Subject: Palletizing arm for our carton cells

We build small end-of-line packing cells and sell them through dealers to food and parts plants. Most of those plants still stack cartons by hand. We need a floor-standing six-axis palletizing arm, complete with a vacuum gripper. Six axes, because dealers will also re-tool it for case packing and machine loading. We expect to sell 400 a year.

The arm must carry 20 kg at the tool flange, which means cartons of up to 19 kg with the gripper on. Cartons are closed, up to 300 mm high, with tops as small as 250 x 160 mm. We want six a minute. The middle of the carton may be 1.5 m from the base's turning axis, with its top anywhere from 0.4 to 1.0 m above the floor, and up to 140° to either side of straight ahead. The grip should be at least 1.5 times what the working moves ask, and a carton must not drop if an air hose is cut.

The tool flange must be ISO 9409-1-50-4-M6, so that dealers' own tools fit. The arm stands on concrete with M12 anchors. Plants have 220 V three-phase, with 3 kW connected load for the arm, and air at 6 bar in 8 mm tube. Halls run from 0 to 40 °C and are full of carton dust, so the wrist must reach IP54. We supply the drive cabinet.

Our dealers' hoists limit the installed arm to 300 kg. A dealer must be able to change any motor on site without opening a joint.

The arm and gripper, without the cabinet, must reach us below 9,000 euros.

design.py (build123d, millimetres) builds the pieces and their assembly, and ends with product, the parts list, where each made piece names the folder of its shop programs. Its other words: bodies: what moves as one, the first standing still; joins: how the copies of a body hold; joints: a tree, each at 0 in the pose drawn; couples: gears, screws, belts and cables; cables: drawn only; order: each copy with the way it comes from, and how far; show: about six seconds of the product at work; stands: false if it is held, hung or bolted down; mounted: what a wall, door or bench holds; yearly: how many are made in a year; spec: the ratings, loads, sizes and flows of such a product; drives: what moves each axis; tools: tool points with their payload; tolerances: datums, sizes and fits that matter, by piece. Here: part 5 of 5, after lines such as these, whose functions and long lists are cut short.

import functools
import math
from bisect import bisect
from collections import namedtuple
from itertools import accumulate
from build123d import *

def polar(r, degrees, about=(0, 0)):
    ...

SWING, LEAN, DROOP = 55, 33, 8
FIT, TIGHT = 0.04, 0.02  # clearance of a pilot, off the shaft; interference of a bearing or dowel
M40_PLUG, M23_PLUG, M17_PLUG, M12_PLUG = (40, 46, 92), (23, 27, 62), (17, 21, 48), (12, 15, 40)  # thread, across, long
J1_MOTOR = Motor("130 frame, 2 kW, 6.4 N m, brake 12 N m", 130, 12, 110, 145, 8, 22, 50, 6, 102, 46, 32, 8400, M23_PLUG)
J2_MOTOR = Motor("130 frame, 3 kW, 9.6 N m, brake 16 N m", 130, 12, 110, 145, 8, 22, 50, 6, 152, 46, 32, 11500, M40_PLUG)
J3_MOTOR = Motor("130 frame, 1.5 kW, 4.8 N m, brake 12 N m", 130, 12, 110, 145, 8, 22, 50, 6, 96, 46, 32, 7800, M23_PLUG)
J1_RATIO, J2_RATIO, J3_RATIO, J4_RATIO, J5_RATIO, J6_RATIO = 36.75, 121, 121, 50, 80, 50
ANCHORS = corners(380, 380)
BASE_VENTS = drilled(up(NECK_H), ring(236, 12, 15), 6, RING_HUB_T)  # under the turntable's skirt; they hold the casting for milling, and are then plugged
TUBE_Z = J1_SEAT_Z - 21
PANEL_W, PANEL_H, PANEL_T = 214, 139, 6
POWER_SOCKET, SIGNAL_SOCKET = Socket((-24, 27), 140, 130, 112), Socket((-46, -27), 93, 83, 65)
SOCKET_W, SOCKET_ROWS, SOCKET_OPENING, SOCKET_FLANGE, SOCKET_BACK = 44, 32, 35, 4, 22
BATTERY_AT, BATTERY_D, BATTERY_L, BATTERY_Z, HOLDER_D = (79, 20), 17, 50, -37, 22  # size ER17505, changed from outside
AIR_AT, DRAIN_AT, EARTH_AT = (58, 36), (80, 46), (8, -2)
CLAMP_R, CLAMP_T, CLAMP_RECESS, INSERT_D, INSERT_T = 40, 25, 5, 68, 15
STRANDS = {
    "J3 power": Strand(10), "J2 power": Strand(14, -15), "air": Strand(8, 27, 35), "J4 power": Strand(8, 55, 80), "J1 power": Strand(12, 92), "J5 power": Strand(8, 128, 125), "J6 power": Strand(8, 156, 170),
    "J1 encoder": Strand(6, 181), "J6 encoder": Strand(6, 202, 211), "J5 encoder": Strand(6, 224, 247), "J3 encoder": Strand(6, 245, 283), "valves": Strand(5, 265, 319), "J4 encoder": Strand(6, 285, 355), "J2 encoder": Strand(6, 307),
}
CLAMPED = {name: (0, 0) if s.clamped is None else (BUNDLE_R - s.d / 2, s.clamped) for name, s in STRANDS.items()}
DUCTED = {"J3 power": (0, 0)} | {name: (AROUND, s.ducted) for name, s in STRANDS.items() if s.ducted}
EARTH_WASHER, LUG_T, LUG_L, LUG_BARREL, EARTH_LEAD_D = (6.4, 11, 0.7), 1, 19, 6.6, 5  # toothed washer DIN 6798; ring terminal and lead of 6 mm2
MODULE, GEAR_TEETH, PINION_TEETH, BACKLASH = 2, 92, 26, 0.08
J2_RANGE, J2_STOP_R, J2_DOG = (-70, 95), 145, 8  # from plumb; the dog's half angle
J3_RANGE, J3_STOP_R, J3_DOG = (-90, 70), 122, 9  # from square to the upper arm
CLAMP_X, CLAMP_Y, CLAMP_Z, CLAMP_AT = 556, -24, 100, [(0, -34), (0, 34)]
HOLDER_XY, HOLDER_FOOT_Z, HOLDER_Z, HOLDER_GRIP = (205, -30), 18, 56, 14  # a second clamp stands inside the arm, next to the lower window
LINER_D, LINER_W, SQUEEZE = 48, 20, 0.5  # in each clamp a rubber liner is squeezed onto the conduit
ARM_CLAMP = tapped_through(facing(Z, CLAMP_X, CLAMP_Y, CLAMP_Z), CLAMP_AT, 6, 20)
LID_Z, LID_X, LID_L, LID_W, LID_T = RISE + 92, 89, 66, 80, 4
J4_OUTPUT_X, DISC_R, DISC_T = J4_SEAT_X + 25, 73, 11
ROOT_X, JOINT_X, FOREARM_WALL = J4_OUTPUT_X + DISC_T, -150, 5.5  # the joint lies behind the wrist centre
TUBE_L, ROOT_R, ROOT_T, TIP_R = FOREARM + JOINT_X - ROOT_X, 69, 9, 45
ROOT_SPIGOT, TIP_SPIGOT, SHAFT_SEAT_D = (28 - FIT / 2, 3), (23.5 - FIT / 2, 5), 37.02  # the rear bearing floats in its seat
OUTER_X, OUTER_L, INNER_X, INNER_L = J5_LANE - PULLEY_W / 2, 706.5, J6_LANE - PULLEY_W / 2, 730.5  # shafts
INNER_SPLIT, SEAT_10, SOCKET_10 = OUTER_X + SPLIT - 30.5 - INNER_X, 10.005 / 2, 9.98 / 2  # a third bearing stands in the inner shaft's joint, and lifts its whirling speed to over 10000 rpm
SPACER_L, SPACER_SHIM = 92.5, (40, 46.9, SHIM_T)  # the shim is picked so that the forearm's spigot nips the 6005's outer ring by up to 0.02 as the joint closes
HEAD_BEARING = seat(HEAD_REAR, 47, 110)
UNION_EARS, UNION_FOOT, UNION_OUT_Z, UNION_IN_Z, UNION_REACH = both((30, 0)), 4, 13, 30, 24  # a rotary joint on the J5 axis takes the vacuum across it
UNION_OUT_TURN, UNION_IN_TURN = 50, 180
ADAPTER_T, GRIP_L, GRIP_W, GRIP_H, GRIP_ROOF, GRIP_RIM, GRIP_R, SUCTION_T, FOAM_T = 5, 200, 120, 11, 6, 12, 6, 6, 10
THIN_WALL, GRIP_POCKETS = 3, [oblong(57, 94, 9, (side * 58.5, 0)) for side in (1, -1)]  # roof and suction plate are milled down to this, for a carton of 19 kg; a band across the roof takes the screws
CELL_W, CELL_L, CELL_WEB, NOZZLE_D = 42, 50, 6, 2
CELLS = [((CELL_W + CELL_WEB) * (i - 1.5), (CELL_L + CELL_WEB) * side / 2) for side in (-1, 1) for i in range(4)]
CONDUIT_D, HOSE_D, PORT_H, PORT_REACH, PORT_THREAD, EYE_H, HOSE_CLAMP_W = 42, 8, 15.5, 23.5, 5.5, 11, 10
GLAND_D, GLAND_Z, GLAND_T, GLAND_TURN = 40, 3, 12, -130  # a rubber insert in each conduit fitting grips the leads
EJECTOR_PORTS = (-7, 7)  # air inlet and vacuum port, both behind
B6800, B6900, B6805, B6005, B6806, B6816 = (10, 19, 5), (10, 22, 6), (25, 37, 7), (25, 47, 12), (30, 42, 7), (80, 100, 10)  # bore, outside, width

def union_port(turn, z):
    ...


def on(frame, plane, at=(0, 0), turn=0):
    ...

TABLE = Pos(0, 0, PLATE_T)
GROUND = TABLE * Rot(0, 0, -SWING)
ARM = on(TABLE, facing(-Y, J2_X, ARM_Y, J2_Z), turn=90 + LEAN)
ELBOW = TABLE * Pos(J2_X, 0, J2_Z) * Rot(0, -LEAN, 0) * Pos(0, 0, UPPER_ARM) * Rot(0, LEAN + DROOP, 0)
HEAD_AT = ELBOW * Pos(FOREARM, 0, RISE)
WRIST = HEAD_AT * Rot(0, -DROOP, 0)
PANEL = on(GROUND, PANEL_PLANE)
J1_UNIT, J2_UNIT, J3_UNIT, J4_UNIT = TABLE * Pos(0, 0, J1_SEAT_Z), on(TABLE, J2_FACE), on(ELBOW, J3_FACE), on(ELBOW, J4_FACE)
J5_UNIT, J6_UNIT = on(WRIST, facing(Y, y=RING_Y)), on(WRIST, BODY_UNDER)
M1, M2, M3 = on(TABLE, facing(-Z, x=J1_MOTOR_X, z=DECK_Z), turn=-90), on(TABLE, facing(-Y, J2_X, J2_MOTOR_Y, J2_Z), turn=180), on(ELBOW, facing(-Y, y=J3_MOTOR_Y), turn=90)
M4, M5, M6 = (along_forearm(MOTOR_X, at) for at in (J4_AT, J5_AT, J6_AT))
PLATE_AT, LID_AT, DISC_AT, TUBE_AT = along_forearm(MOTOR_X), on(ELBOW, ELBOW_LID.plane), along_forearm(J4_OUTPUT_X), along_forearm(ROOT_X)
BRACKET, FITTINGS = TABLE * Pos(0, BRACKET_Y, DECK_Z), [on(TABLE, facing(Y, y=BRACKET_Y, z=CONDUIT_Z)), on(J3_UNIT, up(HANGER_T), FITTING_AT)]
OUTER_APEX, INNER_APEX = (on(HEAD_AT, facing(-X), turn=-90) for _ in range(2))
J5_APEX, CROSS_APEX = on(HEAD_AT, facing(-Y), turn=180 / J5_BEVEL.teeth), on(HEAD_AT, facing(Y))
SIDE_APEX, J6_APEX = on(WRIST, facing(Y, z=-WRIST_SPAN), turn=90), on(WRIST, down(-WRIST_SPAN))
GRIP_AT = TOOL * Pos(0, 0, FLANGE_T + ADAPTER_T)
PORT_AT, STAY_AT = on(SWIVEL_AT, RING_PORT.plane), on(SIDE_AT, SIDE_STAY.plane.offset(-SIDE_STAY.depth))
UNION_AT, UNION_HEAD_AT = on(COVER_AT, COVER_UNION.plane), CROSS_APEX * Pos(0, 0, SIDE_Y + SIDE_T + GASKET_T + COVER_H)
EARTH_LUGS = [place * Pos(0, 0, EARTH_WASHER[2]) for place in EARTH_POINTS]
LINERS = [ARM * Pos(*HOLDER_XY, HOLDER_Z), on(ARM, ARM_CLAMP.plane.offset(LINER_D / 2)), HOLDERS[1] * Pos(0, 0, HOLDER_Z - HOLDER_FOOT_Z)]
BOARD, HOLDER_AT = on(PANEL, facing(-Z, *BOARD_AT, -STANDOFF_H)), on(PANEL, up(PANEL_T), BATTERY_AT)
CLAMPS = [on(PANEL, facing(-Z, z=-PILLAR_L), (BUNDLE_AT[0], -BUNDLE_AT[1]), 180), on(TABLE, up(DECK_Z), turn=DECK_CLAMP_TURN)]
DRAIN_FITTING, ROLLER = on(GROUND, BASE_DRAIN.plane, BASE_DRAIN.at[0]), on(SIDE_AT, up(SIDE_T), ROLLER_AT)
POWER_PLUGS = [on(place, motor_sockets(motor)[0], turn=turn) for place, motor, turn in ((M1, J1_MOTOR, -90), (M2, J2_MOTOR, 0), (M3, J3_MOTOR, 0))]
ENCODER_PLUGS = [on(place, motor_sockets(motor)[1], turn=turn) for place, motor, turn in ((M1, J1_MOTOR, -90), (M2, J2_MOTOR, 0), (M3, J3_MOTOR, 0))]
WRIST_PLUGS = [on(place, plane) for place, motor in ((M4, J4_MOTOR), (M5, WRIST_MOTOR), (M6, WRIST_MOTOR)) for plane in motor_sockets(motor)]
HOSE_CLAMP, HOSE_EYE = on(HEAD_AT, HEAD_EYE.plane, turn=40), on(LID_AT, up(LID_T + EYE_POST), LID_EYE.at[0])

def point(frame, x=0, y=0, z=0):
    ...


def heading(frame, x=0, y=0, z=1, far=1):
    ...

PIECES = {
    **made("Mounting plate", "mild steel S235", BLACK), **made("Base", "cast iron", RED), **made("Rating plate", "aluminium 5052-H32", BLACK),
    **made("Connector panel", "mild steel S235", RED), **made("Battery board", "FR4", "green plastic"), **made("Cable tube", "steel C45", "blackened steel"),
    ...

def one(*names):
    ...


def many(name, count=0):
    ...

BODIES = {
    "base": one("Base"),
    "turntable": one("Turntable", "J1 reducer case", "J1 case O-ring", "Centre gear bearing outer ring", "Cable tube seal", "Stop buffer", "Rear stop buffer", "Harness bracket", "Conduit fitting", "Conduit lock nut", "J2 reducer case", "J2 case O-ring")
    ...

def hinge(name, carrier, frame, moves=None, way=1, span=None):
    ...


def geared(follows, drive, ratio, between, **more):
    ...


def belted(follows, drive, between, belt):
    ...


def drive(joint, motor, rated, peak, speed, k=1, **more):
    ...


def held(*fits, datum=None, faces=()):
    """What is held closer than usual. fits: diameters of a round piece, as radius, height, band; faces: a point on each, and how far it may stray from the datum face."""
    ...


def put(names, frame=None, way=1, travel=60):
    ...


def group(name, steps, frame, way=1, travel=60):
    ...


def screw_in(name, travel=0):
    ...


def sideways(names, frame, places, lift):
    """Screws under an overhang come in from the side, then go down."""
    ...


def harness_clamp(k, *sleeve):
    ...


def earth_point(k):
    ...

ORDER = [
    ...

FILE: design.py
    *earth_point(2), *group("panel", [
        put("Connector panel"), put(["Power socket", "Signal socket"], PANEL), screw_in("Socket screw"), put(["Air inlet", "Grease drain"], PANEL, travel=25), *earth_point(1),
        put(many("Board standoff", 4), PANEL, -1, 15), put("Battery board", PANEL, -1), screw_in("Board screw"), put("Battery holder", PANEL),
        put(many("Harness pillar", 2), PANEL, -1, 15), *harness_clamp(1)], PANEL, travel=200),
    put("Encoder battery", PANEL), put("Battery cap", PANEL),
    screw_in("Panel screw"), put("Rating plate", TABLE, travel=10), screw_in("Rating plate screw"),
    *group("plate", [put("Mounting plate"), put(many("Base dowel", 2), TABLE, travel=20)], TABLE, -1),  # the robot is built on a stand and lowered onto its plate by its eye bolts
    *sideways(many("Anchor washer", 4), GROUND, ANCHORS, 15), *sideways(many("Anchor bolt"), GROUND, ANCHORS, 50), put(many("Lifting thread plug", 2), TABLE, travel=15),
]


def way(link, frame, *points):
    """Points of a cable that the link carries; three more numbers give the cable's direction there."""
    return [(link, Vector(point(frame, *p[:3])), Vector(heading(frame, *p[3:])) if p[3:] else None) for p in points]


def smooth(route):
    """Gives the other points the direction of the circle through their neighbours."""
    tangent = lambda a, b, c: ((b - a) / (b - a).length ** 2 + (c - b) / (c - b).length ** 2).normalized()
    return [(link, at, along or tangent(route[k - 1][1], at, route[k + 1][1])) for k, (link, at, along) in enumerate(route)]


def strand(route, name):
    """A cable's place in the bundle that follows the route: it has its hole in both clamps, and the bundle twists evenly between them.
    In the conduit the leads are laid up with one turn in 300 mm, so that a bend draws on none; they are drawn straight."""
    carried = lambda side, a, b: side - (a + b) * (side.dot(b) / (1 + a.dot(b)))
    route, out = smooth(route), []
    side, last = Vector(heading(CLAMPS[0], 1, 0, 0)), route[0][2]
    for _, _, along in route:
        side, last = carried(side, last, along), along
        out.append(side)
    deck = Vector(heading(CLAMPS[1], 1, 0, 0))
    twist = math.degrees(math.atan2(out[len(RISER) - 1].cross(deck).Z, out[len(RISER) - 1].dot(deck)))
    layouts = [(CLAMPED if k < len(RISER) else DUCTED)[name] for k in range(len(route))]
    places = [polar(r, turn + twist * min(max(k - 1, 0) / (len(RISER) - 4), 1)) for k, (r, turn) in enumerate(layouts)]
    return [(link, at + side * u + along.cross(side) * v, along) for (link, at, along), side, (u, v) in zip(route, out, places)]


def cable(d, route, finish="black rubber"):
    return {"d": d, "finish": finish, "through": [[link, [round(v, 2) for v in at], [round(v, 4) for v in along]] for link, at, along in smooth(route)]}


def lead(name, start, route, end, finish="black rubber"):
    return cable(STRANDS[name].d, start + strand(route, name) + end, finish)


def from_socket(socket, k):
    """The rear of a bulkhead socket has a row of places, one for each cable."""
    return way("base", PANEL, (socket.at[0] + socket.opening * (k - 3) / 7.5, socket.at[1] + 6 * (-1) ** k, PANEL_T - SOCKET_BACK, 0, 0, -1))


def into_angled(link, place, plug):
    return way(link, place, (plug[2] - 14, 0, 14 + plug[1] / 2, -1, 0, 0))


def into_straight(k):
    return way("elbow", WRIST_PLUGS[k], (0, 0, (M17_PLUG, M12_PLUG)[k % 2][2], 0, 0, -1))


BASE_LOOP = [(-130, -18, 72), (-68, -55, 65), (-8, -91, 55), (60, -100, 43), (120, -66, 33), (146, -2, 29), (142, 68, 29), (100, 122, 29), (32, 126, 29), (-16, 81, 44), (-15, 24, 82)]
RISER = (  # through one clamp, round a loop of R 80 that lets the panel come out, up the sleeve and through the other clamp: 1.02 m take J1's twist, 160 degrees a metre
    way("base", CLAMPS[0], (0, 0, 0, 0, 0, 1), (0, 0, CLAMP_T, 0, 0, 1)) + way("base", GROUND, *BASE_LOOP, (0, 0, TUBE_Z, 0, 0, 1))
    + way("turntable", CLAMPS[1], (0, 0, 0, 0, 0, 1), (0, 0, CLAMP_T, 0, 0, 1)))
CONDUIT = (
    way("turntable", FITTINGS[0], (0, 0, GLAND_Z + GLAND_T, 0, 0, 1), (0, 0, 38, 0, 0, 1))
    + way("turntable", TABLE, (-22, 214, 391), (-62, 251, 397), (-132, 268, 407), (-203, 241, 415), (-248, 181, 417), (-259, 115, 415), (-246, 41, 408), (-224, -33, 401), (-196, -91, 402))
    + way("turntable", LINERS[2], *[(side * LINER_W / 2, 0, 0, 1, 0, 0) for side in (-1, 1)])
    + way("turntable", TABLE, (-73, -184, 414), (-15, -212, 418), (59, -249, 400), (140, -276, 393), (219, -287, 418), (266, -282, 459))
    + way("upper arm", ARM, (25, -15, 139), (113, -35, 82), (HOLDER_XY[0] - LINER_W / 2, HOLDER_XY[1], HOLDER_Z, 1, 0, 0), (363, CLAMP_Y, HOLDER_Z, 1, 0, 0), (455, CLAMP_Y, 90, 0.76, 0, 0.65))
    + way("upper arm", on(ARM, ARM_CLAMP.plane), *[(side * LINER_W / 2, 0, LINER_D / 2, 1, 0, 0) for side in (-1, 1)])
    + way("elbow", ELBOW, (1, -290, 85, -0.11, -0.66, 0.74), (-46, -380, 162, -0.72, -0.45, 0.53), (-179, -367, 211, -0.8, 0.6, 0.05), (-237, -253, 190, 0, 0.95, -0.32))  # 690 long across J3: no bend under R 115 in its range
    + way("elbow", FITTINGS[1], (0, 0, 38, 0, 0, -1), (0, 0, GLAND_Z + GLAND_T, 0, 0, -1)))
TRUNK = RISER + way("turntable", TABLE, (0, 24, 374)) + way("turntable", FITTINGS[0], (0, 0, -16, 0, 0, 1)) + CONDUIT + way("elbow", FITTINGS[1], (0, 0, -14, 0, 0, -1))
WRIST_TAILS = {  # place in the socket, and a point between the conduit and the plug
    "J4 power": (2, (-201, -25, 200)), "J4 encoder": (1, (-205, -30, 205)), "J5 power": (5, (-192, -15, 156)), "J5 encoder": (4, (-175, -4, 148)), "J6 power": (6, (-175, -39, 150)), "J6 encoder": (5, (-194, -50, 146)),
}
HOSE_LOOP = [(-114, 28, 21), (-165, 12, 33), (-156, -40, 43), (-102, -49, 43)]  # over the J4 motor; it gives 110 mm through the eye, of which J4 asks 40
FOREARM_HOSE, WRIST_HOSE = [(-98, 36, 46), (-92, 76, 26), (-62, 103, 5)], [(42, 80, -45), (55, 50, -78)]  # each length stays on one link
EARTH_LEADS = [([(-31, -3, -22), (-13, -2, -48), (14, 8, -46)], (27, 19)), ([(-88, -46, -58), (-94, -30, -130), (-92, 18, -140), (-82, 23, -70)], (-75, 19))]  # the way of each, and its earth contact
OUTPUTS_AT, INPUT_AT, HEADER_H = [(x, y) for y in (-12, 12) for x in (-22, -9, 4)], (24, 0), 9  # headers on the battery board

# Supply rails, all but the 3.6 V from the controller's cabinet, which is left out:
#   220 V three-phase from six servo drives, through the power socket; the stop circuit's contactors cut them:
#     J2         42 A peak, contacts of 70 A, 4 x 6 mm2, plug M40 of 70 A
#     J1         30 A peak, contacts of 40 A, 4 x 4 mm2, plug M23 of 30 A
#     J3         24 A peak, contacts of 40 A, 4 x 2.5 mm2, plug M23 of 30 A
#     J4, J5, J6 12, 8 and 8 A peak, contacts of 16 A, 4 x 0.75 mm2, plugs M17 of 14 A
#   24 V 4 A for the brakes, one output of each drive, which drop in when the stop circuit opens: seven contacts of 16 A with a common return, and a pair in each power cable
#   24 V 0.5 A from the I/O board for the ejector's two valves, and an input for its pressure switch: the valve cable, through the signal socket
#   5 V 0.15 A from each drive for its encoder, with the serial pair: the encoder cables, through the signal socket
#   3.6 V 0.4 mA from the battery in the base, through the battery board and a lead to each encoder cable, for the turn counters
#   earth from the power socket: a lead of 6 mm2 to the panel, another to the base, long enough to draw the panel out, and a core of each power cable
# The cables are screened torsion cables with thin ETFE cores, for 180 degrees a metre. Air at 6 bar reaches the ejector; its vacuum reaches the gripper through the rotary joint on J5 and the swivel on J6.
CABLES = [
    cable(CONDUIT_D, CONDUIT, "black plastic"),
    lead("J1 power", from_socket(POWER_SOCKET, 4), RISER, into_angled("turntable", POWER_PLUGS[0], J1_MOTOR.plug)),
    lead("J1 encoder", from_socket(SIGNAL_SOCKET, 6), RISER, into_angled("turntable", ENCODER_PLUGS[0], M12_PLUG)),
    lead("J2 power", from_socket(POWER_SOCKET, 1), RISER, way("turntable", TABLE, (31, 31, 371), (92, 118, 404)) + into_angled("turntable", POWER_PLUGS[1], J2_MOTOR.plug)),
    lead("J2 encoder", from_socket(SIGNAL_SOCKET, 0), RISER, way("turntable", TABLE, (40, 10, 380), (66, 84, 424), (170, 196, 424)) + into_angled("turntable", ENCODER_PLUGS[1], M12_PLUG)),
    lead("J3 power", from_socket(POWER_SOCKET, 3), TRUNK, way("elbow", ELBOW, (-186, 18, 143), (-137, 74, 123)) + into_angled("elbow", POWER_PLUGS[2], J3_MOTOR.plug)),
    lead("J3 encoder", from_socket(SIGNAL_SOCKET, 3), TRUNK, way("elbow", ELBOW, (-185, 5, 122), (-120, 124, 47)) + into_angled("elbow", ENCODER_PLUGS[2], M12_PLUG)),
    *(lead(name, from_socket((POWER_SOCKET, SIGNAL_SOCKET)[k % 2], place), TRUNK, way("elbow", ELBOW, tail) + into_straight(k)) for k, (name, (place, tail)) in enumerate(WRIST_TAILS.items())),
    lead("valves", from_socket(SIGNAL_SOCKET, 2), TRUNK, way("elbow", ELBOW, (-210, -27, 204), (-130, -8, 253), (-40, 2, 288)) + way("elbow", LID_AT, (-37.5, 0, LID_T + 29, 1, 0, 0))),
    lead("air", way("base", PANEL, (*AIR_AT, PANEL_T - 18, 0, 0, -1), (24, 47, -51), (-27, 36, -84)), TRUNK, way("elbow", ELBOW, (-197, -33, 215), (-150, -25, 243), (-50, -8, 277)) + way("elbow", LID_AT, (-58, EJECTOR_PORTS[0], LID_T + 14, 1, 0, 0)), "black plastic"),
    cable(HOSE_D, way("elbow", LID_AT, (-58, EJECTOR_PORTS[1], LID_T + 14, -1, 0, 0), *HOSE_LOOP) + way("elbow", HOSE_EYE, (0, 0, EYE_H, 1, 0, 0)) + way("forearm", ELBOW, (434, -20, 250), (625, -20, 225))
          + way("forearm", HOSE_CLAMP, *[(side * HOSE_CLAMP_W / 2, 0, EYE_H, 1, 0, 0) for side in (-1, 1)]) + way("forearm", HEAD_AT, *FOREARM_HOSE) + way("forearm", on(UNION_HEAD_AT, union_port(UNION_IN_TURN, UNION_IN_Z)), (0, 0, UNION_REACH, 0, 0, -1)), "grey plastic"),
    cable(HOSE_D, way("wrist", on(UNION_AT, union_port(UNION_OUT_TURN, UNION_OUT_Z)), (0, 0, UNION_REACH, 0, 0, 1)) + way("wrist", WRIST, *WRIST_HOSE) + way("wrist", PORT_AT, (0, PORT_REACH, PORT_H, 0, -1, 0)), "grey plastic"),
    cable(HOSE_D, way("base", DRAIN_FITTING, (0, 0, 20.5, 0, 0, 1)) + way("base", GROUND, (-84, 32, 70), (-200, 52, 38)) + way("base", PANEL, (*DRAIN_AT, PANEL_T - 18, 0, 0, 1)), "grey plastic"),
    *(cable(EARTH_LEAD_D, way("base", lug, (-LUG_L, 0, LUG_BARREL / 2, -1, 0, 0)) + way("base", PANEL, *route, (*contact, PANEL_T - SOCKET_BACK, 0, 0, 1)), "green plastic") for lug, (route, contact) in zip(EARTH_LUGS, EARTH_LEADS)),
    *(cable(1.6, way("base", PANEL, (BATTERY_AT[0] + x, BATTERY_AT[1], PANEL_T + BATTERY_Z - 5, 0, 0, -1), (78 + x, -4, -56)) + way("base", BOARD, (INPUT_AT[0] + x, INPUT_AT[1], HEADER_H, 0, 0, -1)), finish) for x, finish in ((1, "red plastic"), (-1, "black plastic"))),
    *(cable(2.5, way("base", BOARD, (x, y, HEADER_H, 0, 0, 1)) + way("base", PANEL, (0, -38 + 4 * k, -62), (-20 - 6 * k, -40, PANEL_T - SOCKET_BACK, 0, 0, 1)), "red plastic") for k, (x, y) in enumerate(OUTPUTS_AT)),
]

product = {
    "name": "Six-axis palletizing robot arm, 20 kg, with foam vacuum gripper",
    "yearly": 400,
    "pieces": PIECES,
    "bodies": BODIES,
    "joins": [[*one(a, b), how] for a, b, how in [
        *((name, "Base", "press") for name in many("Hole plug", len(BASE_VENTS.at))), ("V-ring", "Trunnion", "press"),
        *((f"Clamp insert-{k}", f"Harness clamp-{k}", "clamp") for k in (1, 2)), *zip(many("Diamond pin", 3), ("Forearm disc", "Forearm", "Wrist body"), ["press"] * 3),
        ("Cable tube", "Base", "press"), ("Cable tube seal", "Turntable", "press"), ("Foam pad", "Suction plate", "glue"), ("Cover gasket", "Belt cover", "glue"), ("Tool dowel", "Tool flange", "press"),
        ("Centre gear bearing inner ring", "Centre gear", "press"), ("Centre gear bearing outer ring", "Turntable", "glue"), ("J1 stop", "Base", "glue"),  # retaining compound
        ("Cable sleeve", "Harness clamp-2", "clamp"), *((f"Strain relief insert-{k}", f"Conduit fitting-{k}", "press") for k in (1, 2)), ("Swivel stay pin", "Side plate", "press"),
        ("Conduit liner", "Conduit holder", "clamp"), ("Conduit liner-2", "Conduit clamp", "clamp"), ("Conduit liner-3", "Conduit holder-2", "clamp"), *((f"{name} window grommet", "Upper arm", "snap") for name in ("Lower", "Upper")),
        *((f"Base dowel-{k}", "Mounting plate", "press") for k in (1, 2)), *((f"Motor plate {pin}", "Elbow housing", "press") for pin in ("dowel", "diamond pin")),
        ("Rear shaft bearing inner ring", "Outer shaft", "press"), ("J5 support bearing inner ring", "Trunnion", "press"),  # their outer rings float
        ("Outer wrist shaft", "Outer shaft", "press"), ("Inner wrist shaft", "Inner shaft", "press"),
        ("Inner shaft bearing outer ring-1", "Outer wrist shaft", "press"), ("Inner shaft bearing outer ring-2", "Outer shaft", "press"),
        *((f"Cross shaft bearing outer ring-{k}", "Trunnion" if k < 3 else "Bearing sleeve", "press") for k in (1, 2, 3, 4)),
    ]],
    "joints": [
        hinge("J1", "base", J1_UNIT, "turntable", span=[-165 - SWING, 165 - SWING]),
        hinge("J2", "turntable", J2_UNIT, "upper arm", -1, [end + LEAN for end in J2_RANGE]),
        hinge("J3", "upper arm", J3_UNIT, "elbow", -1, [end - LEAN - DROOP for end in J3_RANGE]),
        hinge("J4", "elbow", J4_UNIT, "forearm", span=[-180, 180]),
        hinge("J5", "forearm", CROSS_APEX, "wrist", span=[-115 - 90 + DROOP, 115 - 90 + DROOP]),
        hinge("J6", "wrist", J6_UNIT, "hand", span=[-360, 360]),
        hinge("J1 input", "turntable", J1_UNIT), hinge("J1 rotor", "turntable", M1, way=-1), hinge("J2 rotor", "turntable", M2), hinge("J3 rotor", "elbow", M3),
        hinge("J4 input", "elbow", J4_UNIT), hinge("J4 rotor", "elbow", M4), hinge("J5 rotor", "elbow", M5), hinge("J6 rotor", "elbow", M6),
        hinge("J5 input", "forearm", J5_APEX), hinge("outer shaft", "forearm", OUTER_APEX), hinge("inner shaft", "forearm", INNER_APEX),
        hinge("cross shaft", "forearm", CROSS_APEX), hinge("side shaft", "wrist", SIDE_APEX), hinge("J6 input", "wrist", J6_APEX), hinge("belt roller", "wrist", ROLLER),
    ],
    "couples": [  # each holds with the other axes still: J4 also turns both shafts' drives, and J5 that of J6, which the controller takes out
        geared("J1 input", "J1", -J1_RATIO, ["J1 reducer input", "J1 reducer output"], unit=True),  # the output stands, so the case turns against the centre gear
        geared("J1 rotor", "J1 input", -GEAR_TEETH / PINION_TEETH, ["J1 pinion", "Centre gear"]),
        geared("J2 rotor", "J2", -J2_RATIO, ["J2 reducer input gear", "J2 reducer output"], unit=True),
        geared("J3 rotor", "J3", J3_RATIO, ["J3 reducer input gear", "J3 reducer output"], unit=True),
        geared("J4 input", "J4", -J4_RATIO, ["J4 reducer input", "J4 reducer output"], unit=True),
        belted("J4 rotor", "J4 input", ["J4 motor pulley", "J4 pulley"], "J4 belt"),
        geared("J5 input", "J5", -(J5_RATIO + 1), ["J5 reducer input", "J5 reducer case"], unit=True),  # the flexspline stands and the circular spline turns
        geared("outer shaft", "J5 input", -1, ["Outer bevel gear", "J5 bevel gear"]),
        belted("J5 rotor", "outer shaft", ["J5 motor pulley", "Outer shaft pulley"], "Shaft belt"),
        geared("J6 input", "J6", -J6_RATIO, ["J6 reducer input", "J6 reducer output"], unit=True),
        geared("side shaft", "J6 input", -1, ["Small bevel gear-3", "Small bevel gear-4"]),
        belted("cross shaft", "side shaft", ["Wrist pulley", "Wrist pulley-2"], "Wrist belt"),
        {**belted("belt roller", "side shaft", ["Belt roller", "Wrist pulley-2"], "Wrist belt"), "crossed": True},
        geared("inner shaft", "cross shaft", -1, ["Small bevel gear", "Small bevel gear-2"]),
        belted("J6 rotor", "inner shaft", ["J6 motor pulley", "Inner shaft pulley"], "Shaft belt-2"),
    ],
    "drives": [  # the lesser of the reducer's rating and of motor x ratio x efficiency
        drive("J1", "J1 motor", 660, 1900, 138), drive("J2", "J2 motor", 925, 2690, 148), drive("J3", "J3 motor", 412, 1029, 148), drive("J4", "J4 motor", 76, 216, 254),
        drive("J5", "Wrist motor", 63, 137, 240, **{"with": "J4"}), drive("J6", "Wrist motor", 25, 56, 360, 2, **{"with": "J5"}),  # the J6 motor turns with J4 too
    ],
    "tools": [{"on": "Foam pad-1", "at": point(GRIP_AT, z=GRIP_H + SUCTION_T + FOAM_T), "payload_kg": 19}],
    "tolerances": {
        "Forearm disc": held((28, DISC_T - 2.5, "H7")),
        # the lengths that place the 6005 and the mitre gears stay within what their shims make up
        "Forearm": held((ROOT_SPIGOT[0], -1.2, "h7"), datum=(0, -35, TUBE_L), faces=[(0, 22, TUBE_L + TIP_SPIGOT[1], 0.05)]),
        "Bearing spacer": held(datum=(0, 22, 0), faces=[(0, 22, SPACER_L, 0.05)]),
        "Wrist housing": held(datum=(JOINT_X, 0, -35), faces=[(JOINT_X + HEAD_BEARING.depth, 0, 23, 0.1)]),
        "Outer wrist shaft": held(datum=(0, 13.2, OUTER_L - 29), faces=[(0, 9.25, OUTER_L - B6800[2], 0.05)]),
        "Trunnion": held((15 + TIGHT / 4, 30, "js6"), datum=(42, 0, 8), faces=[(0, 10.2, B6900[2], 0.05)]),
        "Bearing sleeve": held(datum=(0, 17, 23), faces=[(0, 10.2, B6900[2], 0.05)]),
        "Inner shaft": held((SOCKET_10, INNER_SPLIT - 12, "H6")), "Inner wrist shaft": held((SEAT_10, INNER_SPLIT - 10, "js6")),
    },
    "cables": CABLES,
    "order": ORDER,
    "stands": False,
    "mounted": ["Mounting plate-1"],
    "show": [
        {"move": {"J2": 62, "J3": -27, "J5": -35, "J6": 35}, "seconds": 1.4},
        {"move": {"J2": 25, "J3": -22, "J5": -3}, "seconds": 0.8},
        {"move": {"J1": -170, "J4": 40, "J5": -35, "J6": -170}, "seconds": 1.8},
        {"move": {"J2": 58, "J3": -20, "J4": 0, "J5": -38}, "seconds": 1},
        {"move": {"J2": 20, "J3": -18, "J5": -2}, "seconds": 0.7},
        {"move": {"J1": 0, "J2": 0, "J3": 0, "J5": 0, "J6": 0}, "seconds": 1.8},
    ],
    "spec": {
        "grams": 258000,
        "volts": 220, "watts": 3000,  # connected load; a palletizing cycle draws about 700 W
        "ip": 54,  # of the wrist, which has an O-ring in each joint of its gear rooms, a gasket under its belt cover, a V-ring and sealed bearings; base and belt chamber are IP40
        "flows": [{"of": "air", "in": point(GRIP_AT, *CELLS[0], GRIP_H + SUCTION_T - THIN_WALL / 2), "out": point(PORT_AT, z=5), "bore": NOZZLE_D}],
    },
}
